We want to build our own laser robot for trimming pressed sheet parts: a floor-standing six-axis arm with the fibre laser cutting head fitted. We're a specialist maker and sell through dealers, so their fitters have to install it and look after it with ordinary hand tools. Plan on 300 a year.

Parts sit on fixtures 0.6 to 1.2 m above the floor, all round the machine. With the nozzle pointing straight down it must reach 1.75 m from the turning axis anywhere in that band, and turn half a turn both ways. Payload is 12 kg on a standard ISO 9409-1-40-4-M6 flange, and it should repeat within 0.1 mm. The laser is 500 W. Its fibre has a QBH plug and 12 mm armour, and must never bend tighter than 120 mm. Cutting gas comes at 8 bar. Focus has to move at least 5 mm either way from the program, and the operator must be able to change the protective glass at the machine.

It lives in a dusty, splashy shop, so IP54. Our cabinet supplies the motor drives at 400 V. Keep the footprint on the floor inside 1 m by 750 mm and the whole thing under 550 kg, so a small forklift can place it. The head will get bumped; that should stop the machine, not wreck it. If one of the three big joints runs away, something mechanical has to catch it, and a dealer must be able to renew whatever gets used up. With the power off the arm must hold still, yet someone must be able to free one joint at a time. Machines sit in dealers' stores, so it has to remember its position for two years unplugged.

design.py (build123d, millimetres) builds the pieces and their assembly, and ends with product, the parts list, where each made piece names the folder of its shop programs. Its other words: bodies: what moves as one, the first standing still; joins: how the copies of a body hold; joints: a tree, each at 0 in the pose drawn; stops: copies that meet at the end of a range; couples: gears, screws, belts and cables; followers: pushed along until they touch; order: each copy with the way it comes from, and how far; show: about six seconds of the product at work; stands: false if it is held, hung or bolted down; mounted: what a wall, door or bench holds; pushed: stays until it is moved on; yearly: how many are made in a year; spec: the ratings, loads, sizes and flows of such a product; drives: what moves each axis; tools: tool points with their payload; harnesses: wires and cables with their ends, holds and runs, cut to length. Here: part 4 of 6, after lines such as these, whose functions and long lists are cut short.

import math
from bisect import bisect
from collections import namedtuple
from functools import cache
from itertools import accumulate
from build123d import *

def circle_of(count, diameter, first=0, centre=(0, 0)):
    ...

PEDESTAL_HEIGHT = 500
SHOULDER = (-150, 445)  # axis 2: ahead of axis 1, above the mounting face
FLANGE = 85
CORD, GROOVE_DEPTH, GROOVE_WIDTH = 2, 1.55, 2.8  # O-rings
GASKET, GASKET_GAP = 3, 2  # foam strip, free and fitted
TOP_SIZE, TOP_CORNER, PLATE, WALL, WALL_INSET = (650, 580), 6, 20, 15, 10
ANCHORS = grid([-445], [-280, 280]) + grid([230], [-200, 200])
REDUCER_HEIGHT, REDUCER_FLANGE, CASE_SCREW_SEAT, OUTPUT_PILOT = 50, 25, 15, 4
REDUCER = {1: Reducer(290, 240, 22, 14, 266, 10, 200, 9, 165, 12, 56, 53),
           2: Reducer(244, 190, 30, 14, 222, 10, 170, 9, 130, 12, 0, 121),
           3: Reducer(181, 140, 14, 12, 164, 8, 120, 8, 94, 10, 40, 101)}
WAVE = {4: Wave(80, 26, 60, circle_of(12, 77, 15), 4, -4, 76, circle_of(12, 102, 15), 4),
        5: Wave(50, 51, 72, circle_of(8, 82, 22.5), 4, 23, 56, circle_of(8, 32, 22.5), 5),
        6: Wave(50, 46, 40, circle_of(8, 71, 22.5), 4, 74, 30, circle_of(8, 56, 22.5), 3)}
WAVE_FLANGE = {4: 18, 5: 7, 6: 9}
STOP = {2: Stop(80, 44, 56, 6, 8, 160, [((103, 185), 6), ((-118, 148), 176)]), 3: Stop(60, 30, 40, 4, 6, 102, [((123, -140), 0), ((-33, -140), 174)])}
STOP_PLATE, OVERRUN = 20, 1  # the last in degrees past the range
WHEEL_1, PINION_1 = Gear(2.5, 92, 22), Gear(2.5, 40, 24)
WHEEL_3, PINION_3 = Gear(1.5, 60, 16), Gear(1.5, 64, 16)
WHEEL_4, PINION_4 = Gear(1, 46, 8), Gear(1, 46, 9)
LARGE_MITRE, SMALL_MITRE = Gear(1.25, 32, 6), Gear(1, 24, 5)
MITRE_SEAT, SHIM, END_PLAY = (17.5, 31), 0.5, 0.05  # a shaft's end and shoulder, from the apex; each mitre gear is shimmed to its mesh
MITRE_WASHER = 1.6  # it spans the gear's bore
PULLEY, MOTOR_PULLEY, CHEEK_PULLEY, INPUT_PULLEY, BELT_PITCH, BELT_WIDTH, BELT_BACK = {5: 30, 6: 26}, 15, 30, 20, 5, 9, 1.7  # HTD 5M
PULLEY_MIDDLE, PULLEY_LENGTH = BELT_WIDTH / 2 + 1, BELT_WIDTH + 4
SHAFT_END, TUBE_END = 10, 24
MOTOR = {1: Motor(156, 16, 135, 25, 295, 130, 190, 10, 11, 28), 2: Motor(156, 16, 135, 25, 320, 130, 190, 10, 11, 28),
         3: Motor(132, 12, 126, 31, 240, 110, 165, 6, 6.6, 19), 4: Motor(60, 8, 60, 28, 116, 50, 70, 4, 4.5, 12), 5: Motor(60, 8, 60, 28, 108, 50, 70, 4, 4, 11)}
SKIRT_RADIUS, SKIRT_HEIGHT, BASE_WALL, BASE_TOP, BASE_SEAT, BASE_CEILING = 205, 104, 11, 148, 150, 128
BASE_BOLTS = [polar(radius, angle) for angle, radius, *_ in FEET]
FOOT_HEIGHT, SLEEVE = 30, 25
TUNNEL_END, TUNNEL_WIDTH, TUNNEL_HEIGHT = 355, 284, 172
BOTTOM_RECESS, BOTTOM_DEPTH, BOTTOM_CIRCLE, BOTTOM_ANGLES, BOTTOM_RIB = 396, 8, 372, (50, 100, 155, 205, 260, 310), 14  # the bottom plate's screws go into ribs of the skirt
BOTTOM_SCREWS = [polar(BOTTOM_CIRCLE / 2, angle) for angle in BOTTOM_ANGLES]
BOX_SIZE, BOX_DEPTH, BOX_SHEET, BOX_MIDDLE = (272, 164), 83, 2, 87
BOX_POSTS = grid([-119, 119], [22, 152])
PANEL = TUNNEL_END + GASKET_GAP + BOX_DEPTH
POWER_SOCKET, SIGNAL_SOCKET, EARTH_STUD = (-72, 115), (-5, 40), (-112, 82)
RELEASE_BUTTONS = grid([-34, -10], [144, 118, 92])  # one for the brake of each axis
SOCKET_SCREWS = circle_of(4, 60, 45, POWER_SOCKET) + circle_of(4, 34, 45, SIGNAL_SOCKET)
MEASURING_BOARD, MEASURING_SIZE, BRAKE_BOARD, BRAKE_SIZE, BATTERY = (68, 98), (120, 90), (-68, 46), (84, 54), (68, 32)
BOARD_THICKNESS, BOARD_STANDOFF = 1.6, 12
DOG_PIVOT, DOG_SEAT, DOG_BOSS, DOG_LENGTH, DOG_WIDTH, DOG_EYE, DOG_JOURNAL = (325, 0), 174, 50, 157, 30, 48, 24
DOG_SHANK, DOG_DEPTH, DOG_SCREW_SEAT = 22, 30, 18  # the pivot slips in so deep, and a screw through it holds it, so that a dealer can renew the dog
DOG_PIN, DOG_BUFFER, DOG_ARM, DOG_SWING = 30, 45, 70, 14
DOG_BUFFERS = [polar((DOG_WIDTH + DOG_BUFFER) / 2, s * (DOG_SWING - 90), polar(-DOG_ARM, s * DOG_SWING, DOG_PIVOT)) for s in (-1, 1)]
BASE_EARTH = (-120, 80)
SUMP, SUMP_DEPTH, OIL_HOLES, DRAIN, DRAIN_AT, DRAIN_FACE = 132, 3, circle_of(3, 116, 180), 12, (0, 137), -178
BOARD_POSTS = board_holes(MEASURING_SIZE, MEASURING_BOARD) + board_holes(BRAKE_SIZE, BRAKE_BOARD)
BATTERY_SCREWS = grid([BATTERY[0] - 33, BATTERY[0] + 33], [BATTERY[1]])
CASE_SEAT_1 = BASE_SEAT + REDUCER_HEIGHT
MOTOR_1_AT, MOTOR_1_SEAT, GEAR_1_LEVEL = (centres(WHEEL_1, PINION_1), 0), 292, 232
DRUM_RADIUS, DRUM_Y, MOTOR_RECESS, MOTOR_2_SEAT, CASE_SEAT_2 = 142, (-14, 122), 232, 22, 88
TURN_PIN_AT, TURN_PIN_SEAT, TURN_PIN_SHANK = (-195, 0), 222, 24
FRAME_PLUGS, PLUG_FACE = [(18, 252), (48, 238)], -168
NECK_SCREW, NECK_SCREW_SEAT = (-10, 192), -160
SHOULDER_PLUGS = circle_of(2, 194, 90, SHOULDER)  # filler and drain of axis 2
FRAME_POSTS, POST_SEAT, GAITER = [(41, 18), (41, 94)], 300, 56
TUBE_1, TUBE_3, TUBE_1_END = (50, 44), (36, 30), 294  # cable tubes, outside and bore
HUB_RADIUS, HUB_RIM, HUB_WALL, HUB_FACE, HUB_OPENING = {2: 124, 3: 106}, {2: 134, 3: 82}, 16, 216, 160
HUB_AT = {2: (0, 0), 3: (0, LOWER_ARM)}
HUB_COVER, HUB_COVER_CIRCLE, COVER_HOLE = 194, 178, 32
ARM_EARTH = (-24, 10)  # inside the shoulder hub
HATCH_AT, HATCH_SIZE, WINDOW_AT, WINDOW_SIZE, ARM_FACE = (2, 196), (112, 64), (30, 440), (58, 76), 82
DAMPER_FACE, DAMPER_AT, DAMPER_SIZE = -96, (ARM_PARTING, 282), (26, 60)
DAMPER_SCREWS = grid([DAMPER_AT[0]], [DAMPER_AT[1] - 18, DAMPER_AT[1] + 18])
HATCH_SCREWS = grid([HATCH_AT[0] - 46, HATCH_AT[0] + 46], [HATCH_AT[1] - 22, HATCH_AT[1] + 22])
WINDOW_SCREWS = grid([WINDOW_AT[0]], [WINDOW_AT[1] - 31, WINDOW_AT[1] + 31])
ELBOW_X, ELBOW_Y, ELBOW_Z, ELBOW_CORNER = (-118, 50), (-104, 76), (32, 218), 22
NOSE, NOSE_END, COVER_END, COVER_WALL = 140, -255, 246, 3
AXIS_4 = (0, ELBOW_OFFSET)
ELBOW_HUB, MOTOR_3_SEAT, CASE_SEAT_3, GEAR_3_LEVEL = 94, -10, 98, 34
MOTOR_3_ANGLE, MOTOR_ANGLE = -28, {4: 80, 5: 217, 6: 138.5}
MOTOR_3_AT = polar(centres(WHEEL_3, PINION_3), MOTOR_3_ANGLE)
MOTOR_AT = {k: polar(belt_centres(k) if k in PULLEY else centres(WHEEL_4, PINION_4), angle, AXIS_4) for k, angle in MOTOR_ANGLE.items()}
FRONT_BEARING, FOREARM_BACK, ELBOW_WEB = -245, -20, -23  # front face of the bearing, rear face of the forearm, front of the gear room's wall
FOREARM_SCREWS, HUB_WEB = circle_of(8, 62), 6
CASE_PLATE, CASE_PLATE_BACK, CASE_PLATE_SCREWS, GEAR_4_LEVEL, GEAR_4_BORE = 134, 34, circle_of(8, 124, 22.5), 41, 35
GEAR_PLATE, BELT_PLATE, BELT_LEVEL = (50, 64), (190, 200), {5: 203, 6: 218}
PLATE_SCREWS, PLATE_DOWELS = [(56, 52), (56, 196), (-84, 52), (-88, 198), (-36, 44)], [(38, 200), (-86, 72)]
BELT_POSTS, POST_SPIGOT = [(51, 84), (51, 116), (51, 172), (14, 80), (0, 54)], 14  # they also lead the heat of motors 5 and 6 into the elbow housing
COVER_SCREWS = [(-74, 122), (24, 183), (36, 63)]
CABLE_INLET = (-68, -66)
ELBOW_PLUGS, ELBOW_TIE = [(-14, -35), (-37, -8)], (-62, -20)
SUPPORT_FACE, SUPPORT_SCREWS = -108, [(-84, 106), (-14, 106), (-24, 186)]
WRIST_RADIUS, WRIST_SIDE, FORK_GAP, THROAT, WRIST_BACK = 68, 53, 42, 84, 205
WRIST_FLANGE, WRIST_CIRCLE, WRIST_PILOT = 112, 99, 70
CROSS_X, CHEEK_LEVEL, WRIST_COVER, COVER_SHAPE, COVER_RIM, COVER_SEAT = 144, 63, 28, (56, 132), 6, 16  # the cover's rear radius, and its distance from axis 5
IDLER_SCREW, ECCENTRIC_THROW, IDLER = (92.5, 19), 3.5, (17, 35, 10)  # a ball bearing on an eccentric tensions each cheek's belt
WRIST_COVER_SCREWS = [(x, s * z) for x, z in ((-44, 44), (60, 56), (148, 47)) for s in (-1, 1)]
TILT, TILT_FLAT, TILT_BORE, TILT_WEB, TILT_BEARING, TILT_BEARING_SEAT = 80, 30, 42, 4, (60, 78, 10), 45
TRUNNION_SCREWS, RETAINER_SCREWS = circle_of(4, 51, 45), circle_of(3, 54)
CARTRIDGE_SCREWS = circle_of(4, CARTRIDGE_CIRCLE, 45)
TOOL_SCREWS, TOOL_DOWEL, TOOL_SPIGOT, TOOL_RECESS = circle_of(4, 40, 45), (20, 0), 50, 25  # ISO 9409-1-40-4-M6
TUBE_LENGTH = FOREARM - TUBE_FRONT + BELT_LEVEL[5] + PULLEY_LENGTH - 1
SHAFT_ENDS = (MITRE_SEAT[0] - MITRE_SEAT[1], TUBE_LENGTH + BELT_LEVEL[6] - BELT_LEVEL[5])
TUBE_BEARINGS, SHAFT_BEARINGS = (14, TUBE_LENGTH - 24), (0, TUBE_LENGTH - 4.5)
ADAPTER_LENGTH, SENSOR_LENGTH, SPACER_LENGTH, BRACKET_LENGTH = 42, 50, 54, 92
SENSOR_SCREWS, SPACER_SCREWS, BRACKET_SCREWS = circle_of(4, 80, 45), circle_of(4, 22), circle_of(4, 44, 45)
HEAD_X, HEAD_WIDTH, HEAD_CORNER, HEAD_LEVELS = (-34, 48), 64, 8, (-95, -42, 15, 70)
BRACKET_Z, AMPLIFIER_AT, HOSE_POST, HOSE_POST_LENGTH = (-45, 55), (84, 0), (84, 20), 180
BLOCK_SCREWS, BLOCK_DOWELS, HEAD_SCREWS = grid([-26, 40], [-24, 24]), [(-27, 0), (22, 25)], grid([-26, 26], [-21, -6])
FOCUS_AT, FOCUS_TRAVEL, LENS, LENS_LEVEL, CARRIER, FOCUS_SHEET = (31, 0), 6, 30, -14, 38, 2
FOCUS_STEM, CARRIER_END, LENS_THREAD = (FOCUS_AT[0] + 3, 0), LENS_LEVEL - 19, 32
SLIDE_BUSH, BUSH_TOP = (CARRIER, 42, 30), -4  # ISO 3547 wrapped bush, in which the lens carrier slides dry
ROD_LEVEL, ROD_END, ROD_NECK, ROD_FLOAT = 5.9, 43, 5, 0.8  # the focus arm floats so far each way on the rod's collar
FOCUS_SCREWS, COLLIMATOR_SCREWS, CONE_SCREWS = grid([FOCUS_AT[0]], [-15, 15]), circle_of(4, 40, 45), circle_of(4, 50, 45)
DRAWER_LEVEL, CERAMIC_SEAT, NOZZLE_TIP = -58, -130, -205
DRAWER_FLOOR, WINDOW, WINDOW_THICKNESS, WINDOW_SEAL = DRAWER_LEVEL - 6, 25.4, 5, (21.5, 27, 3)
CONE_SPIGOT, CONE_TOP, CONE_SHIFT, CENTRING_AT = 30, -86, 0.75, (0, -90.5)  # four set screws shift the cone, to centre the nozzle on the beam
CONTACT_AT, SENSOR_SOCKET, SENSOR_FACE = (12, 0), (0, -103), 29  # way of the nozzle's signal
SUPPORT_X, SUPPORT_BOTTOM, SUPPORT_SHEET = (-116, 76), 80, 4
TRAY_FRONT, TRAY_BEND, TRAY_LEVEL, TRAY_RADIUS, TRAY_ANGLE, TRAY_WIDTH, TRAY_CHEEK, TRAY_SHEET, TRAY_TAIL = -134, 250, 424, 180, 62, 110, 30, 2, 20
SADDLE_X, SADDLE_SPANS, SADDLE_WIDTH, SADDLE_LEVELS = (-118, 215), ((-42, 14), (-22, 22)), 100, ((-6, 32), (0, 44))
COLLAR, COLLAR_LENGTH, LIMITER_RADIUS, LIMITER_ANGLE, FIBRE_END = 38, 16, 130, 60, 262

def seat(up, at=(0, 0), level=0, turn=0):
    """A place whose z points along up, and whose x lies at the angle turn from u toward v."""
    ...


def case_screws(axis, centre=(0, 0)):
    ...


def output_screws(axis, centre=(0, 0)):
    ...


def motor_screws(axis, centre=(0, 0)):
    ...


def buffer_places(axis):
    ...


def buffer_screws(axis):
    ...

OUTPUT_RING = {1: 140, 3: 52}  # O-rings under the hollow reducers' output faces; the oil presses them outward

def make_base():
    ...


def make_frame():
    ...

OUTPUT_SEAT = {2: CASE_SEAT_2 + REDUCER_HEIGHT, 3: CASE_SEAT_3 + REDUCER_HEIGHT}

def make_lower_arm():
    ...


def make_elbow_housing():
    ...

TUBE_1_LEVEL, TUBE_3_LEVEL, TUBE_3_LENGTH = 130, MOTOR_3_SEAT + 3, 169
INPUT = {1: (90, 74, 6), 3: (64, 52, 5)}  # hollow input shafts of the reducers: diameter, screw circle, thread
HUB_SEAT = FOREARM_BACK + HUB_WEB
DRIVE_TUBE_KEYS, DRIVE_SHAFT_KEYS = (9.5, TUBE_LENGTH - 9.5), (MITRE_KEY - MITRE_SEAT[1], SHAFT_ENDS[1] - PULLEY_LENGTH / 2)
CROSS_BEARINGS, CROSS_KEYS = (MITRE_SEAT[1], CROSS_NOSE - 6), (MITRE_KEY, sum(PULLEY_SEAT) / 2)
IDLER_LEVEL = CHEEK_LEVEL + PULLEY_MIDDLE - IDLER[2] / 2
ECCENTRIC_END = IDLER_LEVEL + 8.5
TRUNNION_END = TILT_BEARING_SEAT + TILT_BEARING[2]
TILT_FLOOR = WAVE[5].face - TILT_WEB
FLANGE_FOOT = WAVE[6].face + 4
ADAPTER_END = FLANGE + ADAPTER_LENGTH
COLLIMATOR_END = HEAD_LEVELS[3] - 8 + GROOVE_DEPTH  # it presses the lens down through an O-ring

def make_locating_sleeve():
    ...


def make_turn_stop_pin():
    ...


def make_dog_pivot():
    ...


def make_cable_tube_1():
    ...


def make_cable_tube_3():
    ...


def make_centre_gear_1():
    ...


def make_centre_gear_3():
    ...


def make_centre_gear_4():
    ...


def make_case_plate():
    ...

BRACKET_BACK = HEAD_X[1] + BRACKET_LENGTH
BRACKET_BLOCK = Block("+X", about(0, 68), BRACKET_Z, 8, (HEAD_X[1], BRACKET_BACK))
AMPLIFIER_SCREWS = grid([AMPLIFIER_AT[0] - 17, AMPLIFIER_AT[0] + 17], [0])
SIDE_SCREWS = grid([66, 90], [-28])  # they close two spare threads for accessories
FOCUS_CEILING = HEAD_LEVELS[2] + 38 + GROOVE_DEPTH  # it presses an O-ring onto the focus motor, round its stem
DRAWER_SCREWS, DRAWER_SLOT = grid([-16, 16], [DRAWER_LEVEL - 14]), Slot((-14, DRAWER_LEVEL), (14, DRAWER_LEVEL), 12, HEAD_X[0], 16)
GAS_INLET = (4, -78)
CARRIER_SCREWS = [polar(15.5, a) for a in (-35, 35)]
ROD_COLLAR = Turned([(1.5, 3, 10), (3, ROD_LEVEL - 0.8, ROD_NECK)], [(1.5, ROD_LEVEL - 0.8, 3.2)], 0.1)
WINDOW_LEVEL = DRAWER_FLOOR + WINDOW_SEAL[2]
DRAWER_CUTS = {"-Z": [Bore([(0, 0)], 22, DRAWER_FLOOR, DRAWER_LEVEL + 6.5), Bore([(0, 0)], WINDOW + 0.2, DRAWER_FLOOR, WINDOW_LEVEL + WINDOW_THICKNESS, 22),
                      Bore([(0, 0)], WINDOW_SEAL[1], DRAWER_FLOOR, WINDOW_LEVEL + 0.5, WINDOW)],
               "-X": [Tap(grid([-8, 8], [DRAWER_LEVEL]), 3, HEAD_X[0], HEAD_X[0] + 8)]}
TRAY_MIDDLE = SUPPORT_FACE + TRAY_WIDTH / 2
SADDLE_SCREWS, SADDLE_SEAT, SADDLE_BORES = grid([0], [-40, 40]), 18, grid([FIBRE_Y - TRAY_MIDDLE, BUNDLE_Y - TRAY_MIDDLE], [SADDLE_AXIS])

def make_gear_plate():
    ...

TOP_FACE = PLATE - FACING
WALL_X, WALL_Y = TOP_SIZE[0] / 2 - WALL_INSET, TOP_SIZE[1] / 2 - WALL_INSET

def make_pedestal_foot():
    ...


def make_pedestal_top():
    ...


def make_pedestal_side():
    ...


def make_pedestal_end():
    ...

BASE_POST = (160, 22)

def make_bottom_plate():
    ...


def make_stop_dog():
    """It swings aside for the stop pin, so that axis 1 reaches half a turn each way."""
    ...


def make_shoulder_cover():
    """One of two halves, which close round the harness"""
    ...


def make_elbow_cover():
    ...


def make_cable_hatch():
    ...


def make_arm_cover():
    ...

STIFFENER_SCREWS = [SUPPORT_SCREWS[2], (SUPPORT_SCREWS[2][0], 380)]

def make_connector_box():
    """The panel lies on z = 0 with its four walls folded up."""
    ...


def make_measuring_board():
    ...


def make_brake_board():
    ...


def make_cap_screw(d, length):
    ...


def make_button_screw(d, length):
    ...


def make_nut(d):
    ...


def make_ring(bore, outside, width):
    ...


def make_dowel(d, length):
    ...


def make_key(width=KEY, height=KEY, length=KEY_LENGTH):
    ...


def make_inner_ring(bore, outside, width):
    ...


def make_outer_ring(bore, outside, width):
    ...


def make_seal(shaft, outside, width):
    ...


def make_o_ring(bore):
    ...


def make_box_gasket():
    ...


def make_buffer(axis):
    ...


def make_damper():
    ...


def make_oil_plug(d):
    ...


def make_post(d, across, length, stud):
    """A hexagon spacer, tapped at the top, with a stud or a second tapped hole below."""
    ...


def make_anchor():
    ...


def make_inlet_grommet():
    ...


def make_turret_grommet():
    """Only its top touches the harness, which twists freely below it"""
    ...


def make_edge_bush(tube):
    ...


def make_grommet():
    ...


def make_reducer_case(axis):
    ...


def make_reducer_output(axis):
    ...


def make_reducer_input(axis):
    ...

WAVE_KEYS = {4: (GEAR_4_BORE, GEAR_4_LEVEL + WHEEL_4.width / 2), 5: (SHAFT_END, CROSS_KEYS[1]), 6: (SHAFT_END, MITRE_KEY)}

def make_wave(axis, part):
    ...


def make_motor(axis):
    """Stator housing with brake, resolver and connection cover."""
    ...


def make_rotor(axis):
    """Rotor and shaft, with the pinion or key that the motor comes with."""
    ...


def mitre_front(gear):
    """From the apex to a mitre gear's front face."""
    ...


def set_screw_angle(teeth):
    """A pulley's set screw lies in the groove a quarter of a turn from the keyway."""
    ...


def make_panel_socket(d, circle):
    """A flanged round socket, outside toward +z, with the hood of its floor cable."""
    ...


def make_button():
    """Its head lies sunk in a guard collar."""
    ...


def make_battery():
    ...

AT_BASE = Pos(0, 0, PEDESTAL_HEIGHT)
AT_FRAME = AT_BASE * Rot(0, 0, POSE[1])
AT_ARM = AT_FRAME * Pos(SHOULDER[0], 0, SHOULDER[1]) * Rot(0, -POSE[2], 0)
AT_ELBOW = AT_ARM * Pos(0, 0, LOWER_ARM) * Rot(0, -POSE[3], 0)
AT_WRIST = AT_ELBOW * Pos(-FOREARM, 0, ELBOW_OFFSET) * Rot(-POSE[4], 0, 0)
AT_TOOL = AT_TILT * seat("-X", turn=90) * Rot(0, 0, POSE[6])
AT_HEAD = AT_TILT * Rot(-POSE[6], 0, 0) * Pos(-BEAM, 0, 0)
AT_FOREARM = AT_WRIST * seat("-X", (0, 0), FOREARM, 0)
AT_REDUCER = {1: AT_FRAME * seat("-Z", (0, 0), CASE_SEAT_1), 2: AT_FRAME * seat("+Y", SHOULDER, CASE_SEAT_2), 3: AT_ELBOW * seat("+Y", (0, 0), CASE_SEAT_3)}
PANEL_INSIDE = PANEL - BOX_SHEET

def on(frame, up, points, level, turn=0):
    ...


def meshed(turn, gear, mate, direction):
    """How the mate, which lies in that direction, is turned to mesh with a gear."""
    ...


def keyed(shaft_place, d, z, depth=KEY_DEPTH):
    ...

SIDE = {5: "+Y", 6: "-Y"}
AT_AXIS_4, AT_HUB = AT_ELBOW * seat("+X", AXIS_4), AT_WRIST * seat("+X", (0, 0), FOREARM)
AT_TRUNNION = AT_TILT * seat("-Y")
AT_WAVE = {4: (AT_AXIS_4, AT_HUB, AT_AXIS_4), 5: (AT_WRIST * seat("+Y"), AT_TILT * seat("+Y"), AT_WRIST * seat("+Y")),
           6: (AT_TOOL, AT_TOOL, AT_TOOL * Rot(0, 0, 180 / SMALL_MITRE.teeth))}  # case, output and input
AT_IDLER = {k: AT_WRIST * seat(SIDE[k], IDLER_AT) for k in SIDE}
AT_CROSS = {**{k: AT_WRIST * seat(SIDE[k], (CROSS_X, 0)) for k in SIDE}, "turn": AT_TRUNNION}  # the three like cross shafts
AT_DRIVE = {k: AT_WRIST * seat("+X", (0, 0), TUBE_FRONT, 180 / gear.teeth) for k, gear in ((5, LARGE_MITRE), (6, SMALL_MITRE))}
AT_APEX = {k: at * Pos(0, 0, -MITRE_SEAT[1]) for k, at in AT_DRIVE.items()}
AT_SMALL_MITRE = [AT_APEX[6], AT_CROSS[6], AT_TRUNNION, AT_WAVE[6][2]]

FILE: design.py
MOTOR_SEATS = {1: (AT_FRAME, "+Z", MOTOR_1_AT, MOTOR_1_SEAT), 2: (AT_FRAME, "-Y", SHOULDER, MOTOR_2_SEAT), 3: (AT_ELBOW, "-Y", MOTOR_3_AT, MOTOR_3_SEAT),
               4: (AT_ELBOW, "+X", MOTOR_AT[4], GEAR_PLATE[1]), 5: (AT_ELBOW, "-X", MOTOR_AT[5], BELT_PLATE[0]), 6: (AT_ELBOW, "-X", MOTOR_AT[6], BELT_PLATE[0])}
ROTOR_TURN = {1: meshed(0, WHEEL_1, PINION_1, 0), 3: meshed(0, WHEEL_3, PINION_3, MOTOR_3_ANGLE), 4: meshed(0, WHEEL_4, PINION_4, MOTOR_ANGLE[4])}
AT_MOTOR = {k: frame * seat(*where, 180 * (k == 5)) for k, (frame, *where) in MOTOR_SEATS.items()}
AT_ROTOR = {k: frame * seat(*where, ROTOR_TURN.get(k, 0)) for k, (frame, *where) in MOTOR_SEATS.items()}
AT_BELT = {k: AT_ELBOW * seat("+X", AXIS_4, BELT_LEVEL[k] + 1, MOTOR_ANGLE[k]) for k in SIDE}
AT_BUFFERS = {k: [link * place for place in buffer_places(k)] for k, link in ((2, AT_FRAME), (3, AT_ELBOW))}
PULLEYS = {"Motor pulley": (MOTOR_PULLEY, MOTOR[5].shaft, [AT_ELBOW * seat("+X", MOTOR_AT[k], BELT_LEVEL[k]) for k in SIDE]),  # teeth, shaft and places
           "Axis 5 pulley": (PULLEY[5], TUBE_END, [AT_DRIVE[5] * Pos(0, 0, TUBE_LENGTH + 1 - PULLEY_LENGTH)]),
           "Axis 6 pulley": (PULLEY[6], SHAFT_END, [AT_DRIVE[6] * Pos(0, 0, SHAFT_ENDS[1] + 1 - PULLEY_LENGTH)]),
           "Cheek pulley": (CHEEK_PULLEY, SHAFT_END, [AT_CROSS[k] * Pos(0, 0, CHEEK_LEVEL) for k in SIDE]),
           "Input pulley": (INPUT_PULLEY, SHAFT_END, [at * Pos(0, 0, CHEEK_LEVEL) for at in (AT_WAVE[5][2], AT_TRUNNION)])}
AT_SADDLE = [AT_ELBOW * Pos(x, TRAY_MIDDLE, TRAY_LEVEL + TRAY_SHEET) for x in SADDLE_X]


def lifted(place, *levels):
    return [place * Pos(0, 0, z) for z in levels]


def under(place):
    """Where an O-ring lies in its groove, under the face z = 0 of a place."""
    return lifted(place, -GROOVE_DEPTH / 2)


def at_each(places, *levels):
    return [at for place in places.values() for at in lifted(place, *(levels or [0]))]


CENTRING_SIDES = ("-X", "+X", "-Y", "+Y")
PLACES = {
    "Pedestal foot": [Pos(0, 0, 0)],
    "Pedestal side": [seat("-Y", (0, PLATE), y) for y in (WALL - WALL_Y, WALL_Y)],
    "Pedestal end": [seat("+X", (0, PLATE), x) for x in (-WALL_X, WALL_X - WALL)],
    "Pedestal top": [Pos(0, 0, PEDESTAL_HEIGHT - TOP_FACE)],
    "Anchor stud": [Pos(*at) for at in ANCHORS],
    "Anchor washer": [Pos(*at, PLATE) for at in ANCHORS],
    "Anchor nut": [Pos(*at, PLATE + 3) for at in ANCHORS],
    "Locating sleeve": on(AT_BASE, "+Z", BASE_BOLTS[1:], -4),
    "Base": [AT_BASE],
    "Base washer": on(AT_BASE, "+Z", BASE_BOLTS, FOOT_HEIGHT),
    "Base bolt": on(AT_BASE, "+Z", BASE_BOLTS, FOOT_HEIGHT + 3),
    "Axis 1 tube seal": lifted(AT_BASE, BASE_SEAT - 11),
    "Axis 1 output O-ring": under(AT_BASE * Pos(0, 0, BASE_SEAT)),
    "Axis 1 output screw": on(AT_BASE, "-Z", output_screws(1), BASE_CEILING),
    "Base oil plug": on(AT_BASE, "-X", [DRAIN_AT], DRAIN_FACE),
    "Bottom plate": lifted(AT_BASE, BOTTOM_DEPTH - 3),
    "Bottom plate screw": on(AT_BASE, "-Z", [*BOTTOM_SCREWS, BASE_POST], BOTTOM_DEPTH - 3),
    "Base tie post": on(AT_BASE, "+Z", [BASE_POST], BOTTOM_DEPTH),
    "Stop dog": on(AT_BASE, "+Z", [DOG_PIVOT], DOG_SEAT + 0.1),
    "Dog pivot": on(AT_BASE, "+Z", [DOG_PIVOT], DOG_SEAT),
    "Dog pivot screw": on(AT_BASE, "+Z", [DOG_PIVOT], DOG_SEAT + DOG_SCREW_SEAT),
    "Buffer pin": on(AT_BASE, "+Z", DOG_BUFFERS, DOG_SEAT - DOG_BOSS + 1),
    "Axis 1 buffer": on(AT_BASE, "+Z", DOG_BUFFERS, DOG_SEAT),
    "Box gasket": on(AT_BASE, "+X", [(0, BOX_MIDDLE)], TUNNEL_END),
    "Base earth screw": on(AT_BASE, "+X", [BASE_EARTH], TUNNEL_END + 0.9),
    "Box post": on(AT_BASE, "+X", BOX_POSTS, TUNNEL_END),
    "Connector box": on(AT_BASE, "-X", [(0, BOX_MIDDLE)], PANEL, 180),
    "Box screw": on(AT_BASE, "+X", BOX_POSTS, PANEL),
    "Power socket": on(AT_BASE, "+X", [POWER_SOCKET], PANEL),
    "Signal socket": on(AT_BASE, "+X", [SIGNAL_SOCKET], PANEL),
    "Brake release button": on(AT_BASE, "+X", RELEASE_BUTTONS, PANEL),
    "Button nut": on(AT_BASE, "-X", RELEASE_BUTTONS, PANEL_INSIDE),
    "Earth stud": on(AT_BASE, "+X", [EARTH_STUD], PANEL),

    "Earth nut": [AT_BASE * seat("-X", EARTH_STUD, PANEL_INSIDE - z) for z in (0, 5.6)],
    "Battery": on(AT_BASE, "-X", [BATTERY], PANEL_INSIDE),
    "Board spacer": on(AT_BASE, "-X", BOARD_POSTS, PANEL_INSIDE),
    "Socket screw": on(AT_BASE, "-X", SOCKET_SCREWS, PANEL_INSIDE),
    "Panel screw": on(AT_BASE, "+X", BOARD_POSTS + BATTERY_SCREWS, PANEL),
    "Measuring board": on(AT_BASE, "-X", [MEASURING_BOARD], PANEL_INSIDE - BOARD_STANDOFF, 180),
    "Brake board": on(AT_BASE, "-X", [BRAKE_BOARD], PANEL_INSIDE - BOARD_STANDOFF, 180),
    "Board screw": on(AT_BASE, "-X", BOARD_POSTS, PANEL_INSIDE - BOARD_STANDOFF - BOARD_THICKNESS),
    "Frame": [AT_FRAME],
    "Axis 1 reducer case": [AT_REDUCER[1]],
    "Axis 1 reducer output": on(AT_BASE, "-Z", [(0, 0)], CASE_SEAT_1),
    "Axis 1 reducer input": [AT_REDUCER[1]],
    "Axis 1 case screw": on(AT_REDUCER[1], "+Z", case_screws(1), CASE_SCREW_SEAT),
    "Axis 1 case O-ring": under(AT_REDUCER[1]),
    "Centre gear 1": lifted(AT_FRAME, GEAR_1_LEVEL),
    "Centre gear 1 screw": on(AT_FRAME, "+Z", circle_of(6, INPUT[1][1]), GEAR_1_LEVEL + 14),
    "Cable tube 1": lifted(AT_FRAME, TUBE_1_LEVEL),
    "Turret grommet": lifted(AT_FRAME, TUBE_1_END + 4.4),
    "Turret edge bush": on(AT_FRAME, "-Z", [(0, 0)], TUBE_1_LEVEL),
    "Axis 1 motor O-ring": under(AT_MOTOR[1]),
    "Axis 1 motor": [AT_MOTOR[1]],
    "Axis 1 rotor": [AT_ROTOR[1]],
    "Axis 1 motor screw": on(AT_MOTOR[1], "+Z", motor_screws(1), MOTOR[1].flange_thickness),
    "Turn stop pin": on(AT_FRAME, "-Z", [TURN_PIN_AT], TURN_PIN_SEAT),
    "Frame oil plug": on(AT_FRAME, "-Y", FRAME_PLUGS, PLUG_FACE),
    "Neck screw": on(AT_FRAME, "-Y", [NECK_SCREW], NECK_SCREW_SEAT),
    "Shoulder oil plug": on(AT_FRAME, "-Y", SHOULDER_PLUGS, MOTOR_2_SEAT),
    "Frame tie post": on(AT_FRAME, "+Z", FRAME_POSTS[:1], POST_SEAT),
    "Short tie post": on(AT_FRAME, "+Z", FRAME_POSTS[1:], POST_SEAT),
    "Axis 2 reducer case": [AT_REDUCER[2]],
    "Axis 2 reducer output": on(AT_ARM, "+Y", [HUB_AT[2]], CASE_SEAT_2),
    "Axis 2 reducer input": [AT_REDUCER[2]],
    "Axis 2 case screw": on(AT_REDUCER[2], "+Z", case_screws(2), CASE_SCREW_SEAT),
    "Axis 2 case O-ring": under(AT_REDUCER[2]),
    "Axis 2 buffer": AT_BUFFERS[2],
    "Buffer 2 screw": [at for buffer in AT_BUFFERS[2] for at in on(buffer, "+Z", buffer_screws(2), STOP[2].foot)],
    "Axis 2 motor O-ring": under(AT_MOTOR[2]),
    "Axis 2 motor": [AT_MOTOR[2]],
    "Axis 2 rotor": [AT_ROTOR[2]],
    "Axis 2 motor screw": on(AT_MOTOR[2], "+Z", motor_screws(2), MOTOR[2].flange_thickness),
    "Lower arm": [AT_ARM],
    "Arm earth screw": on(AT_ARM, "+Y", [ARM_EARTH], OUTPUT_SEAT[2] + HUB_WALL + 0.9),
    "Axis 2 output washer": on(AT_ARM, "+Y", output_screws(2), OUTPUT_SEAT[2] + HUB_WALL),
    "Axis 2 output screw": on(AT_ARM, "+Y", output_screws(2), OUTPUT_SEAT[2] + HUB_WALL + 2.5),
    "Axis 3 output washer": on(AT_ARM, "+Y", output_screws(3, HUB_AT[3]), OUTPUT_SEAT[3] + HUB_WALL),
    "Axis 3 output screw": on(AT_ARM, "+Y", output_screws(3, HUB_AT[3]), OUTPUT_SEAT[3] + HUB_WALL + 2),
    "Axis 3 tube seal": on(AT_ARM, "-Y", [HUB_AT[3]], OUTPUT_SEAT[3] + 10),
    "Axis 3 output O-ring": under(AT_ARM * seat("-Y", HUB_AT[3], OUTPUT_SEAT[3])),
    "Shoulder cover": [AT_ARM * seat("+Y", HUB_AT[2], HUB_FACE, turn) for turn in (0, 180)],
    "Grommet": on(AT_ARM, "+Y", [HUB_AT[2]], HUB_FACE),
    "Elbow cover": on(AT_ARM, "+Y", [HUB_AT[3]], HUB_FACE),
    "Hub cover screw": on(AT_ARM, "+Y", [at for hub in HUB_AT.values() for at in circle_of(6, HUB_COVER_CIRCLE, 0, hub)], HUB_FACE + 3),
    "Cable hatch": on(AT_ARM, "-Y", [HATCH_AT], ARM_FACE + 4),
    "Hatch screw": on(AT_ARM, "-Y", HATCH_SCREWS, ARM_FACE + 1),
    "Arm tie post": on(AT_ARM, "+Y", [HATCH_AT], ARM_FACE + 4) + on(AT_ARM, "+Y", [WINDOW_AT], ARM_FACE + 1),
    "Arm post screw": on(AT_ARM, "-Y", [HATCH_AT], ARM_FACE + 1) + on(AT_ARM, "-Y", [WINDOW_AT], ARM_FACE - 2),
    "Arm cover": on(AT_ARM, "-Y", [WINDOW_AT], ARM_FACE + 1),
    "Arm cover screw": on(AT_ARM, "-Y", WINDOW_SCREWS, ARM_FACE - 2),
    "Arm damper": on(AT_ARM, "-X", [DAMPER_AT], DAMPER_FACE),
    "Damper screw": on(AT_ARM, "-X", DAMPER_SCREWS, DAMPER_FACE - 4),
    "Elbow housing": [AT_ELBOW],
    "Axis 3 reducer case": [AT_REDUCER[3]],
    "Axis 3 reducer output": on(AT_ARM, "+Y", [HUB_AT[3]], CASE_SEAT_3),
    "Axis 3 reducer input": [AT_REDUCER[3]],
    "Axis 3 case screw": on(AT_REDUCER[3], "+Z", case_screws(3), CASE_SCREW_SEAT),
    "Axis 3 case O-ring": under(AT_REDUCER[3]),
    "Axis 3 buffer": AT_BUFFERS[3],
    "Buffer 3 screw": [at for buffer in AT_BUFFERS[3] for at in on(buffer, "+Z", buffer_screws(3), STOP[3].foot)],
    "Centre gear 3": on(AT_ELBOW, "-Y", [(0, 0)], GEAR_3_LEVEL + WHEEL_3.width),
    "Centre gear 3 screw": on(AT_ELBOW, "-Y", circle_of(6, INPUT[3][1]), GEAR_3_LEVEL + 5),
    "Cable tube 3": on(AT_ELBOW, "+Y", [(0, 0)], TUBE_3_LEVEL),
    "Edge bush": on(AT_ELBOW, "+Y", [(0, 0)], TUBE_3_LEVEL + TUBE_3_LENGTH),
    "Axis 3 motor O-ring": under(AT_MOTOR[3]),
    "Axis 3 motor": [AT_MOTOR[3]],
    "Axis 3 rotor": [AT_ROTOR[3]],
    "Axis 3 motor screw": on(AT_MOTOR[3], "+Z", motor_screws(3), MOTOR[3].flange_thickness),
    "Elbow oil plug": on(AT_ELBOW, "-Y", ELBOW_PLUGS, MOTOR_3_SEAT),
    "Elbow tie post": on(AT_ELBOW, "-Y", [ELBOW_TIE], MOTOR_3_SEAT),
    "Inlet grommet": on(AT_ELBOW, "+Z", [CABLE_INLET], ELBOW_Z[0] + 1.3),
    "Front forearm bearing inner ring": on(AT_ELBOW, "+X", [AXIS_4], FRONT_BEARING),
    "Front forearm bearing outer ring": on(AT_ELBOW, "+X", [AXIS_4], FRONT_BEARING),
    "Axis 4 seal": on(AT_ELBOW, "+X", [AXIS_4], NOSE_END + 1),
    "Axis 4 reducer case": [AT_WAVE[4][0]],
    "Axis 4 reducer output": [AT_WAVE[4][1]],
    "Axis 4 reducer input": [AT_WAVE[4][2]],
    "Axis 4 output screw": on(AT_HUB, "+Z", WAVE[4].output_screws, WAVE[4].face + WAVE_FLANGE[4]),
    "Case plate": [AT_AXIS_4],
    "Case plate screw": on(AT_AXIS_4, "+Z", CASE_PLATE_SCREWS, CASE_PLATE_BACK),
    "Axis 4 case screw": on(AT_AXIS_4, "+Z", WAVE[4].case_screws, CASE_PLATE_BACK),
    "Reducer key": [keyed(AT_WAVE[k][2], *where) for k, where in WAVE_KEYS.items()],
    "Centre gear 4": lifted(AT_AXIS_4, GEAR_4_LEVEL),
    "Gear plate": [AT_ELBOW],
    "Gear plate dowel": on(AT_ELBOW, "+X", PLATE_DOWELS, GEAR_PLATE[0] - 10),
    "Gear plate screw": on(AT_ELBOW, "+X", PLATE_SCREWS, GEAR_PLATE[1]),
    "Drive tube seal": on(AT_ELBOW, "-X", [AXIS_4], GEAR_PLATE[1]),
    "Axis 4 motor": [AT_MOTOR[4]],
    "Axis 4 rotor": [AT_ROTOR[4]],
    "Axis 4 motor screw": on(AT_MOTOR[4], "+Z", motor_screws(4), MOTOR[4].flange_thickness),
    "Belt plate post": on(AT_ELBOW, "+X", BELT_POSTS, GEAR_PLATE[1]),
    "Belt plate": [AT_ELBOW],
    "Belt plate washer": on(AT_ELBOW, "+X", BELT_POSTS, BELT_PLATE[1]),
    "Belt plate screw": on(AT_ELBOW, "+X", BELT_POSTS, BELT_PLATE[1] + 1.6),
    "Wrist motor": [AT_MOTOR[5], AT_MOTOR[6]],
    "Wrist rotor": [AT_ROTOR[5], AT_ROTOR[6]],
    "Wrist motor washer": [at for k in SIDE for at in on(AT_ELBOW, "+X", motor_screws(k, MOTOR_AT[k]), BELT_PLATE[1])],
    "Wrist motor screw": [at for k in SIDE for at in on(AT_ELBOW, "+X", motor_screws(k, MOTOR_AT[k]), BELT_PLATE[1] + 0.8)],
    "Motor pulley": PULLEYS["Motor pulley"][2],
    "Axis 5 pulley": PULLEYS["Axis 5 pulley"][2],
    "Axis 6 pulley": PULLEYS["Axis 6 pulley"][2],
    "Cheek pulley": PULLEYS["Cheek pulley"][2],
    "Input pulley": PULLEYS["Input pulley"][2],
    "Pulley set screw": [at * Rot(0, 0, set_screw_angle(teeth)) * seat("+X", (0, PULLEY_MIDDLE), d / 2 + 3) for teeth, d, places in PULLEYS.values() for at in places],
    "Axis 5 belt": [AT_BELT[5]],
    "Axis 6 belt": [AT_BELT[6]],
    "Rear cover": [AT_ELBOW],
    "Cover gasket": on(AT_ELBOW, "+X", [(0, 0)], ELBOW_X[1] + GASKET_GAP - GASKET),
    "Rear cover screw": on(AT_ELBOW, "+X", COVER_SCREWS, BELT_PLATE[1] + COVER_WALL),
    "Support plate": on(AT_ELBOW, "-Y", [(0, 0)], SUPPORT_FACE),
    "Tray floor": [AT_ELBOW],
    "Tray cheek": on(AT_ELBOW, "-Y", [(0, 0)], SUPPORT_FACE + TRAY_WIDTH + SUPPORT_SHEET),
    "Support stiffener": on(AT_ELBOW, "-Y", [(0, 0)], SUPPORT_FACE - SUPPORT_SHEET),
    "Support screw": on(AT_ELBOW, "-Y", SUPPORT_SCREWS[:2], SUPPORT_FACE - SUPPORT_SHEET) + on(AT_ELBOW, "-Y", STIFFENER_SCREWS, SUPPORT_FACE - 2 * SUPPORT_SHEET),
    "Stiffener nut": on(AT_ELBOW, "+Y", STIFFENER_SCREWS[1:], SUPPORT_FACE),
    "Front saddle": AT_SADDLE[:1],
    "Rear saddle": AT_SADDLE[1:],
    "Saddle washer": [at for saddle in AT_SADDLE for at in on(saddle, "+Z", SADDLE_SCREWS, SADDLE_SEAT)],
    "Saddle screw": [at for saddle in AT_SADDLE for at in on(saddle, "+Z", SADDLE_SCREWS, SADDLE_SEAT + 1.6)],
    "Saddle nut": [at for saddle in AT_SADDLE for at in on(saddle, "-Z", SADDLE_SCREWS, -TRAY_SHEET)],
    "Fibre collar": on(AT_SADDLE[0], "-X", SADDLE_BORES[:1], SADDLE_SPANS[0][0]),
    "Hose collar": on(AT_SADDLE[0], "-X", SADDLE_BORES[1:], SADDLE_SPANS[0][0]),
    "Forearm": [AT_FOREARM],
    "Forearm hub": [AT_HUB],
    "Forearm screw": on(AT_HUB, "+Z", FOREARM_SCREWS, HUB_SEAT),
    "Drive tube": [AT_DRIVE[5]],
    "Drive tube key": [keyed(AT_DRIVE[5], TUBE_END, z) for z in DRIVE_TUBE_KEYS],
    "Drive shaft": [AT_DRIVE[6]],
    "Front journal": [AT_DRIVE[6]],
    "Rear journal": [AT_DRIVE[6]],
    "Drive shaft key": [keyed(AT_DRIVE[6], SHAFT_END, z) for z in DRIVE_SHAFT_KEYS],
    "Shaft bearing inner ring": lifted(AT_DRIVE[6], *SHAFT_BEARINGS),
    "Shaft bearing outer ring": lifted(AT_DRIVE[6], *SHAFT_BEARINGS),
    "Front tube bearing inner ring": lifted(AT_DRIVE[5], TUBE_BEARINGS[0]),
    "Front tube bearing outer ring": lifted(AT_DRIVE[5], TUBE_BEARINGS[0]),
    "Rear tube bearing inner ring": lifted(AT_DRIVE[5], TUBE_BEARINGS[1]),
    "Rear tube bearing outer ring": lifted(AT_DRIVE[5], TUBE_BEARINGS[1]),
    "Bearing retainer": on(AT_WRIST, "+X", [(0, 0)], WRIST_BACK - 4),
    "Retainer screw": on(AT_WRIST, "+X", RETAINER_SCREWS, WRIST_BACK - 1),
    "Tube shim": lifted(AT_DRIVE[5], TUBE_BEARINGS[0] - SHIM),
    "Shaft shim": lifted(AT_DRIVE[6], -SHIM) + lifted(AT_WAVE[6][2], MITRE_SEAT[1] - SHIM),
    "Tube mitre gear": [AT_APEX[5]],
    "Wrist housing": [AT_WRIST],
    "Wrist screw": on(AT_WRIST, "+X", circle_of(6, WRIST_CIRCLE, 30), WRIST_BACK + 12),
    "Cartridge": [AT_CROSS[k] for k in SIDE],
    "Cartridge screw": [at for k in SIDE for at in on(AT_CROSS[k], "+Z", CARTRIDGE_SCREWS, WRIST_SIDE)],
    "Cross bearing inner ring": at_each(AT_CROSS, *CROSS_BEARINGS),
    "Cross bearing outer ring": at_each(AT_CROSS, *CROSS_BEARINGS),
    "Cross shaft": at_each(AT_CROSS),
    "Cross shaft key": [keyed(at, SHAFT_END, z) for at in at_each(AT_CROSS) for z in CROSS_KEYS],
    "Cross shaft shim": at_each(AT_CROSS, MITRE_SEAT[1] - SHIM),
    "Large mitre gear": [AT_CROSS[5]],
    "Small mitre gear": AT_SMALL_MITRE,
    "Mitre washer": [at * seat("-Z", level=mitre_front(SMALL_MITRE)) for at in AT_SMALL_MITRE] + [AT_CROSS[5] * seat("-Z", level=mitre_front(LARGE_MITRE))],
    "Small mitre screw": [at * seat("-Z", level=mitre_front(SMALL_MITRE) - MITRE_WASHER) for at in AT_SMALL_MITRE],
    "Large mitre screw": [AT_CROSS[5] * seat("-Z", level=mitre_front(LARGE_MITRE) - MITRE_WASHER)],
    "Cheek belt": [AT_WRIST * seat("-Y", level=y) for y in (CHEEK_LEVEL + 1 + BELT_WIDTH, -CHEEK_LEVEL - 1)],
    "Eccentric": at_each(AT_IDLER),
    "Eccentric screw": [at * Pos(ECCENTRIC_THROW, 0, ECCENTRIC_END) for at in at_each(AT_IDLER)],
    "Idler bearing inner ring": at_each(AT_IDLER, IDLER_LEVEL),
    "Idler bearing outer ring": at_each(AT_IDLER, IDLER_LEVEL),
    "Axis 5 reducer case": [AT_WAVE[5][0]],
    "Axis 5 reducer output": [AT_WAVE[5][1]],
    "Axis 5 reducer input": [AT_WAVE[5][2]],
    "Axis 5 case screw": on(AT_WRIST, "+Y", WAVE[5].case_screws, WAVE[5].seat + WAVE_FLANGE[5]),
    "Axis 5 output screw": on(AT_TOOL, "-Y", WAVE[5].output_screws, TILT_FLOOR),
    "Tilt bearing inner ring": lifted(AT_TRUNNION, TILT_BEARING_SEAT),
    "Tilt bearing outer ring": lifted(AT_TRUNNION, TILT_BEARING_SEAT),
    "Wrist cover": [AT_WRIST * seat(up) * Pos(0, 0, WRIST_SIDE) for up in SIDE.values()],
    "Far cover screw": on(AT_WRIST, "+Y", WRIST_COVER_SCREWS, WRIST_SIDE + COVER_SEAT),
    "Near cover screw": on(AT_WRIST, "-Y", WRIST_COVER_SCREWS, -WRIST_SIDE - COVER_SEAT),
    "Tilt housing": [AT_TOOL],
    "Trunnion": [AT_TRUNNION],
    "Trunnion screw": on(AT_TRUNNION, "+Z", TRUNNION_SCREWS, TRUNNION_END),
    "Axis 6 reducer case": [AT_WAVE[6][0]],
    "Axis 6 reducer output": [AT_WAVE[6][1]],
    "Axis 6 reducer input": [AT_WAVE[6][2]],
    "Axis 6 case screw": on(AT_TOOL, "+Z", WAVE[6].case_screws, WAVE[6].seat + WAVE_FLANGE[6]),
    "Axis 6 output screw": on(AT_TOOL, "+Z", WAVE[6].output_screws, FLANGE_FOOT),
    "Tool flange": [AT_TOOL],
    "Tool dowel": on(AT_TOOL, "+Z", [TOOL_DOWEL], FLANGE - 8),
    "Tool adapter": [AT_TOOL],
    "Adapter screw": on(AT_TOOL, "+Z", TOOL_SCREWS, FLANGE + 31),
    "Collision sensor": lifted(AT_TOOL, ADAPTER_END),
    "Sensor screw": on(AT_TOOL, "+Z", SENSOR_SCREWS, ADAPTER_END + 26),
    "Tool spacer": lifted(AT_TOOL, ADAPTER_END + SENSOR_LENGTH),
    "Spacer screw": on(AT_TOOL, "+Z", SPACER_SCREWS, ADAPTER_END + SENSOR_LENGTH + 8),
    "Head bracket": [AT_HEAD],
    "Bracket screw": on(AT_HEAD, "-X", BRACKET_SCREWS, BRACKET_BACK - 10),
    "Bracket side screw": on(AT_HEAD, "-Y", SIDE_SCREWS, BRACKET_BLOCK.us[0]),
    "Height amplifier": on(AT_HEAD, "+Z", [AMPLIFIER_AT], BRACKET_Z[1]),
    "Amplifier screw": on(AT_HEAD, "+Z", AMPLIFIER_SCREWS, BRACKET_Z[1] + 3),
    "Hose post": on(AT_HEAD, "+Z", [HOSE_POST], BRACKET_Z[1]),
    "Focus block": [AT_HEAD],
    "Slide bush": lifted(AT_HEAD, BUSH_TOP - SLIDE_BUSH[2]),
    "Head screw": on(AT_HEAD, "-X", HEAD_SCREWS, HEAD_X[1] - 68),
    "Block dowel": [at for z in HEAD_LEVELS[1:3] for at in on(AT_HEAD, "+Z", BLOCK_DOWELS, z - 5)],
    "Upper block": [AT_HEAD],
    "Upper block screw": on(AT_HEAD, "+Z", BLOCK_SCREWS, HEAD_LEVELS[2] + 41),
    "Lower block": [AT_HEAD],
    "Lower block screw": on(AT_HEAD, "-Z", BLOCK_SCREWS, HEAD_LEVELS[1] - 41),
    "Focus motor": on(AT_HEAD, "+Z", [FOCUS_AT], HEAD_LEVELS[2] + 8),
    "Focus motor O-ring": under(AT_HEAD * Pos(*FOCUS_STEM, FOCUS_CEILING)),
    "Focus motor screw": on(AT_HEAD, "-Z", FOCUS_SCREWS, HEAD_LEVELS[2] + 6),
    "Focus rod": on(AT_HEAD, "+Z", [FOCUS_AT], ROD_LEVEL),
    "Lens carrier": [AT_HEAD],
    "Lens ring": [AT_HEAD],
    "Focus arm": lifted(AT_HEAD, 3),
    "Carrier screw": on(AT_HEAD, "+Z", CARRIER_SCREWS, 5),
    "Rod collar": on(AT_HEAD, "+Z", [FOCUS_AT], 0),
    "Rod washer": on(AT_HEAD, "-Z", [FOCUS_AT], ROD_LEVEL),
    "Rod screw": on(AT_HEAD, "-Z", [FOCUS_AT], ROD_COLLAR.outside[0][0]),
    "Focusing lens": lifted(AT_HEAD, LENS_LEVEL),
    "Collimating lens": on(AT_HEAD, "-Z", [(0, 0)], HEAD_LEVELS[3] - 11),  # both lenses turn their crowns to the parallel beam
    "Lens O-ring": under(AT_HEAD * Pos(0, 0, COLLIMATOR_END)) + under(AT_HEAD * Pos(0, 0, LENS_LEVEL - 3)),
    "Collimator tube": [AT_HEAD],
    "Collimator screw": on(AT_HEAD, "+Z", COLLIMATOR_SCREWS, 76),
    "Fibre socket": lifted(AT_HEAD, 150),
    "Fibre plug": lifted(AT_HEAD, 184),
    "Bend limiter": lifted(AT_HEAD, FIBRE_END),
    "Window drawer": [AT_HEAD],
    "Protective window": lifted(AT_HEAD, WINDOW_LEVEL),
    "Window seal": lifted(AT_HEAD, DRAWER_FLOOR),
    "Drawer O-ring": under(AT_HEAD * seat("-X", (0, DRAWER_LEVEL), HEAD_X[0])),
    "Cone O-ring": under(AT_HEAD * seat("-Z", level=CONE_TOP - 0.1)),
    "Ceramic O-ring": under(AT_HEAD * seat("-Z", level=CERAMIC_SEAT)),
    "Drawer front": on(AT_HEAD, "+X", [(0, 0)], HEAD_X[0] - 3),
    "Drawer front screw": on(AT_HEAD, "-X", DRAWER_CUTS["-X"][0].points, HEAD_X[0] - 3),
    "Drawer screw": on(AT_HEAD, "-X", DRAWER_SCREWS, HEAD_X[0] - 3),
    "Gas elbow": on(AT_HEAD, "+X", [GAS_INLET], HEAD_X[1]),
    "Sensor socket": on(AT_HEAD, "+X", [SENSOR_SOCKET], SENSOR_FACE),
    "Contact probe": on(AT_HEAD, "+Z", [CONTACT_AT], CERAMIC_SEAT),
    "Sensor cone": [AT_HEAD],
    "Cone washer": on(AT_HEAD, "-Z", CONE_SCREWS, -111),
    "Cone screw": on(AT_HEAD, "-Z", CONE_SCREWS, -111.5),
    "Centring screw": [AT_HEAD * seat(up, CENTRING_AT) * Pos(0, 0, CONE_SPIGOT / 2 + 16) for up in CENTRING_SIDES],
    "Ceramic ring": [AT_HEAD],
    "Lock ring": [AT_HEAD],
    "Nozzle": [AT_HEAD],
}


def copies(name, piece):
    return [place * piece for place in PLACES[name]]


if __name__ == "__main__":
    assembly = Compound(children=[
        *copies("Pedestal foot", make_pedestal_foot()),  # Pedestal foot
        *copies("Pedestal side", make_pedestal_side()),  # Pedestal side
        *copies("Pedestal end", make_pedestal_end()),  # Pedestal end
        *copies("Pedestal top", make_pedestal_top()),  # Pedestal top
        *copies("Anchor stud", make_anchor()),  # Anchor stud
        *copies("Anchor washer", make_ring(17, 30, 3)),  # Anchor washer
        *copies("Anchor nut", make_nut(16)),  # Anchor nut
        *copies("Locating sleeve", make_locating_sleeve()),  # Locating sleeve
        *copies("Base", make_base()),  # Base
        *copies("Base washer", make_ring(17, 30, 3)),  # Base washer
        *copies("Base bolt", make_cap_screw(16, 50)),  # Base bolt
        *copies("Axis 1 tube seal", make_seal(50, 65, 8)),  # Axis 1 tube seal
        *copies("Axis 1 output O-ring", make_o_ring(OUTPUT_RING[1])),  # Axis 1 output O-ring
        *copies("Axis 1 output screw", make_cap_screw(12, 40)),  # Axis 1 output screw
        *copies("Base oil plug", make_oil_plug(16)),  # Base oil plug
        *copies("Bottom plate", make_bottom_plate()),  # Bottom plate
        *copies("Bottom plate screw", make_button_screw(6, 12)),  # Bottom plate screw
        *copies("Base tie post", make_post(6, 10, 40, 0)),  # Base tie post
        *copies("Stop dog", make_stop_dog()),  # Stop dog
        *copies("Dog pivot", make_dog_pivot()),  # Dog pivot
        *copies("Dog pivot screw", make_cap_screw(8, 60)),  # Dog pivot screw
        *copies("Buffer pin", make_dowel(DOG_PIN, DOG_BOSS + STOP_PLATE)),  # Buffer pin
        *copies("Axis 1 buffer", make_ring(DOG_PIN - 0.5, DOG_BUFFER, STOP_PLATE)),  # Axis 1 buffer
        *copies("Box gasket", make_box_gasket()),  # Box gasket
        *copies("Base earth screw", make_button_screw(6, 12)),  # Base earth screw
        *copies("Box post", make_post(6, 10, PANEL_INSIDE - TUNNEL_END, 10)),  # Box post
        *copies("Connector box", make_connector_box()),  # Connector box
        *copies("Box screw", make_button_screw(6, 12)),  # Box screw
        *copies("Power socket", make_panel_socket(40, 60)),  # Power socket
        *copies("Signal socket", make_panel_socket(20, 34)),  # Signal socket
        *copies("Brake release button", make_button()),  # Brake release button
        *copies("Button nut", make_ring(16, 21, 3)),  # Button nut
        *copies("Earth stud", make_button_screw(5, 16)),  # Earth stud
        *copies("Earth nut", make_nut(5)),  # Earth nut
        *copies("Battery", make_battery()),  # Battery
        *copies("Board spacer", make_post(3, 5.5, BOARD_STANDOFF, 0)),  # Board spacer
        *copies("Socket screw", make_button_screw(3, 8)),  # Socket screw
        *copies("Panel screw", make_button_screw(3, 6)),  # Panel screw
        *copies("Measuring board", make_measuring_board()),  # Measuring board
        *copies("Brake board", make_brake_board()),  # Brake board
        *copies("Board screw", make_button_screw(3, 6)),  # Board screw
        *copies("Frame", make_frame()),  # Frame
        *copies("Axis 1 reducer case", make_reducer_case(1)),  # Axis 1 reducer case
        *copies("Axis 1 reducer output", make_reducer_output(1)),  # Axis 1 reducer output
        *copies("Axis 1 reducer input", make_reducer_input(1)),  # Axis 1 reducer input
        *copies("Axis 1 case screw", make_cap_screw(10, 30)),  # Axis 1 case screw
        *copies("Axis 1 case O-ring", make_o_ring(REDUCER[1].spigot)),  # Axis 1 case O-ring
        *copies("Centre gear 1", make_centre_gear_1()),  # Centre gear 1
        *copies("Centre gear 1 screw", make_cap_screw(6, 20)),  # Centre gear 1 screw

        *copies("Cable tube 1", make_cable_tube_1()),  # Cable tube 1
        *copies("Turret grommet", make_turret_grommet()),  # Turret grommet
        *copies("Turret edge bush", make_edge_bush(TUBE_1)),  # Turret edge bush
        *copies("Axis 1 motor O-ring", make_o_ring(MOTOR[1].spigot)),  # Axis 1 motor O-ring
        *copies("Axis 1 motor", make_motor(1)),  # Axis 1 motor
        *copies("Axis 1 rotor", make_rotor(1)),  # Axis 1 rotor
        *copies("Axis 1 motor screw", make_cap_screw(10, 30)),  # Axis 1 motor screw
        *copies("Turn stop pin", make_turn_stop_pin()),  # Turn stop pin
        *copies("Frame oil plug", make_oil_plug(16)),  # Frame oil plug
        *copies("Neck screw", make_button_screw(8, 10)),  # Neck screw
        *copies("Shoulder oil plug", make_oil_plug(10)),  # Shoulder oil plug
        *copies("Frame tie post", make_post(6, 10, 100, 10)),  # Frame tie post
        *copies("Short tie post", make_post(6, 10, 20, 10)),  # Short tie post
        *copies("Axis 2 reducer case", make_reducer_case(2)),  # Axis 2 reducer case
        *copies("Axis 2 reducer output", make_reducer_output(2)),  # Axis 2 reducer output
        *copies("Axis 2 reducer input", make_reducer_input(2)),  # Axis 2 reducer input
        *copies("Axis 2 case screw", make_cap_screw(10, 30)),  # Axis 2 case screw
        *copies("Axis 2 case O-ring", make_o_ring(REDUCER[2].spigot)),  # Axis 2 case O-ring
        *copies("Axis 2 buffer", make_buffer(2)),  # Axis 2 buffer
        *copies("Buffer 2 screw", make_cap_screw(8, 20)),  # Buffer 2 screw
        *copies("Axis 2 motor O-ring", make_o_ring(MOTOR[2].spigot)),  # Axis 2 motor O-ring
        *copies("Axis 2 motor", make_motor(2)),  # Axis 2 motor
        *copies("Axis 2 rotor", make_rotor(2)),  # Axis 2 rotor
        *copies("Axis 2 motor screw", make_cap_screw(10, 30)),  # Axis 2 motor screw
        *copies("Lower arm", make_lower_arm()),  # Lower arm
        *copies("Arm earth screw", make_button_screw(6, 10)),  # Arm earth screw
        *copies("Axis 2 output washer", make_ring(13, 24, 2.5)),  # Axis 2 output washer
        *copies("Axis 2 output screw", make_cap_screw(12, 35)),  # Axis 2 output screw
        *copies("Axis 3 output washer", make_ring(10.5, 20, 2)),  # Axis 3 output washer
        *copies("Axis 3 output screw", make_cap_screw(10, 35)),  # Axis 3 output screw
        *copies("Axis 3 tube seal", make_seal(36, 47, 7)),  # Axis 3 tube seal
        *copies("Axis 3 output O-ring", make_o_ring(OUTPUT_RING[3])),  # Axis 3 output O-ring
        *copies("Shoulder cover", make_shoulder_cover()),  # Shoulder cover
        *copies("Grommet", make_grommet()),  # Grommet
        *copies("Elbow cover", make_elbow_cover()),  # Elbow cover
        *copies("Hub cover screw", make_button_screw(5, 10)),  # Hub cover screw
        *copies("Cable hatch", make_cable_hatch()),  # Cable hatch
        *copies("Hatch screw", make_cap_screw(5, 10)),  # Hatch screw
        *copies("Arm tie post", make_post(6, 10, 85, 0)),  # Arm tie post
        *copies("Arm post screw", make_button_screw(6, 12)),  # Arm post screw
        *copies("Arm cover", make_arm_cover()),  # Arm cover
        *copies("Arm cover screw", make_button_screw(4, 10)),  # Arm cover screw
        *copies("Arm damper", make_damper()),  # Arm damper
        *copies("Damper screw", make_cap_screw(5, 12)),  # Damper screw
        *copies("Elbow housing", make_elbow_housing()),  # Elbow housing
        *copies("Axis 3 reducer case", make_reducer_case(3)),  # Axis 3 reducer case
        *copies("Axis 3 reducer output", make_reducer_output(3)),  # Axis 3 reducer output
        *copies("Axis 3 reducer input", make_reducer_input(3)),  # Axis 3 reducer input
        *copies("Axis 3 case screw", make_cap_screw(8, 30)),  # Axis 3 case screw
        *copies("Axis 3 case O-ring", make_o_ring(REDUCER[3].spigot)),  # Axis 3 case O-ring
        *copies("Axis 3 buffer", make_buffer(3)),  # Axis 3 buffer
        *copies("Buffer 3 screw", make_cap_screw(6, 16)),  # Buffer 3 screw
        *copies("Centre gear 3", make_centre_gear_3()),  # Centre gear 3
        *copies("Centre gear 3 screw", make_cap_screw(5, 16)),  # Centre gear 3 screw
        *copies("Cable tube 3", make_cable_tube_3()),  # Cable tube 3
        *copies("Edge bush", make_edge_bush(TUBE_3)),  # Edge bush
        *copies("Axis 3 motor O-ring", make_o_ring(MOTOR[3].spigot)),  # Axis 3 motor O-ring
        *copies("Axis 3 motor", make_motor(3)),  # Axis 3 motor
        *copies("Axis 3 rotor", make_rotor(3)),  # Axis 3 rotor
        *copies("Axis 3 motor screw", make_cap_screw(6, 25)),  # Axis 3 motor screw
        *copies("Elbow oil plug", make_oil_plug(10)),  # Elbow oil plug
        *copies("Elbow tie post", make_post(6, 10, 65, 10)),  # Elbow tie post
        *copies("Inlet grommet", make_inlet_grommet()),  # Inlet grommet
        *copies("Front forearm bearing inner ring", make_inner_ring(80, 110, 16)),  # Front forearm bearing inner ring
        *copies("Front forearm bearing outer ring", make_outer_ring(80, 110, 16)),  # Front forearm bearing outer ring
        *copies("Axis 4 seal", make_seal(90, 110, 8)),  # Axis 4 seal
        *copies("Axis 4 reducer case", make_wave(4, 0)),  # Axis 4 reducer case
        *copies("Axis 4 reducer output", make_wave(4, 1)),  # Axis 4 reducer output
        *copies("Axis 4 reducer input", make_wave(4, 2)),  # Axis 4 reducer input
        *copies("Axis 4 output screw", make_cap_screw(4, 25)),  # Axis 4 output screw
        *copies("Case plate", make_case_plate()),  # Case plate
        *copies("Case plate screw", make_cap_screw(5, 20)),  # Case plate screw
        *copies("Axis 4 case screw", make_cap_screw(4, 16)),  # Axis 4 case screw
        *copies("Reducer key", make_key()),  # Reducer key
        *copies("Centre gear 4", make_centre_gear_4()),  # Centre gear 4
        *copies("Gear plate", make_gear_plate()),  # Gear plate
        *copies("Gear plate dowel", make_dowel(6, 20)),  # Gear plate dowel
        *copies("Gear plate screw", make_cap_screw(6, 25)),  # Gear plate screw
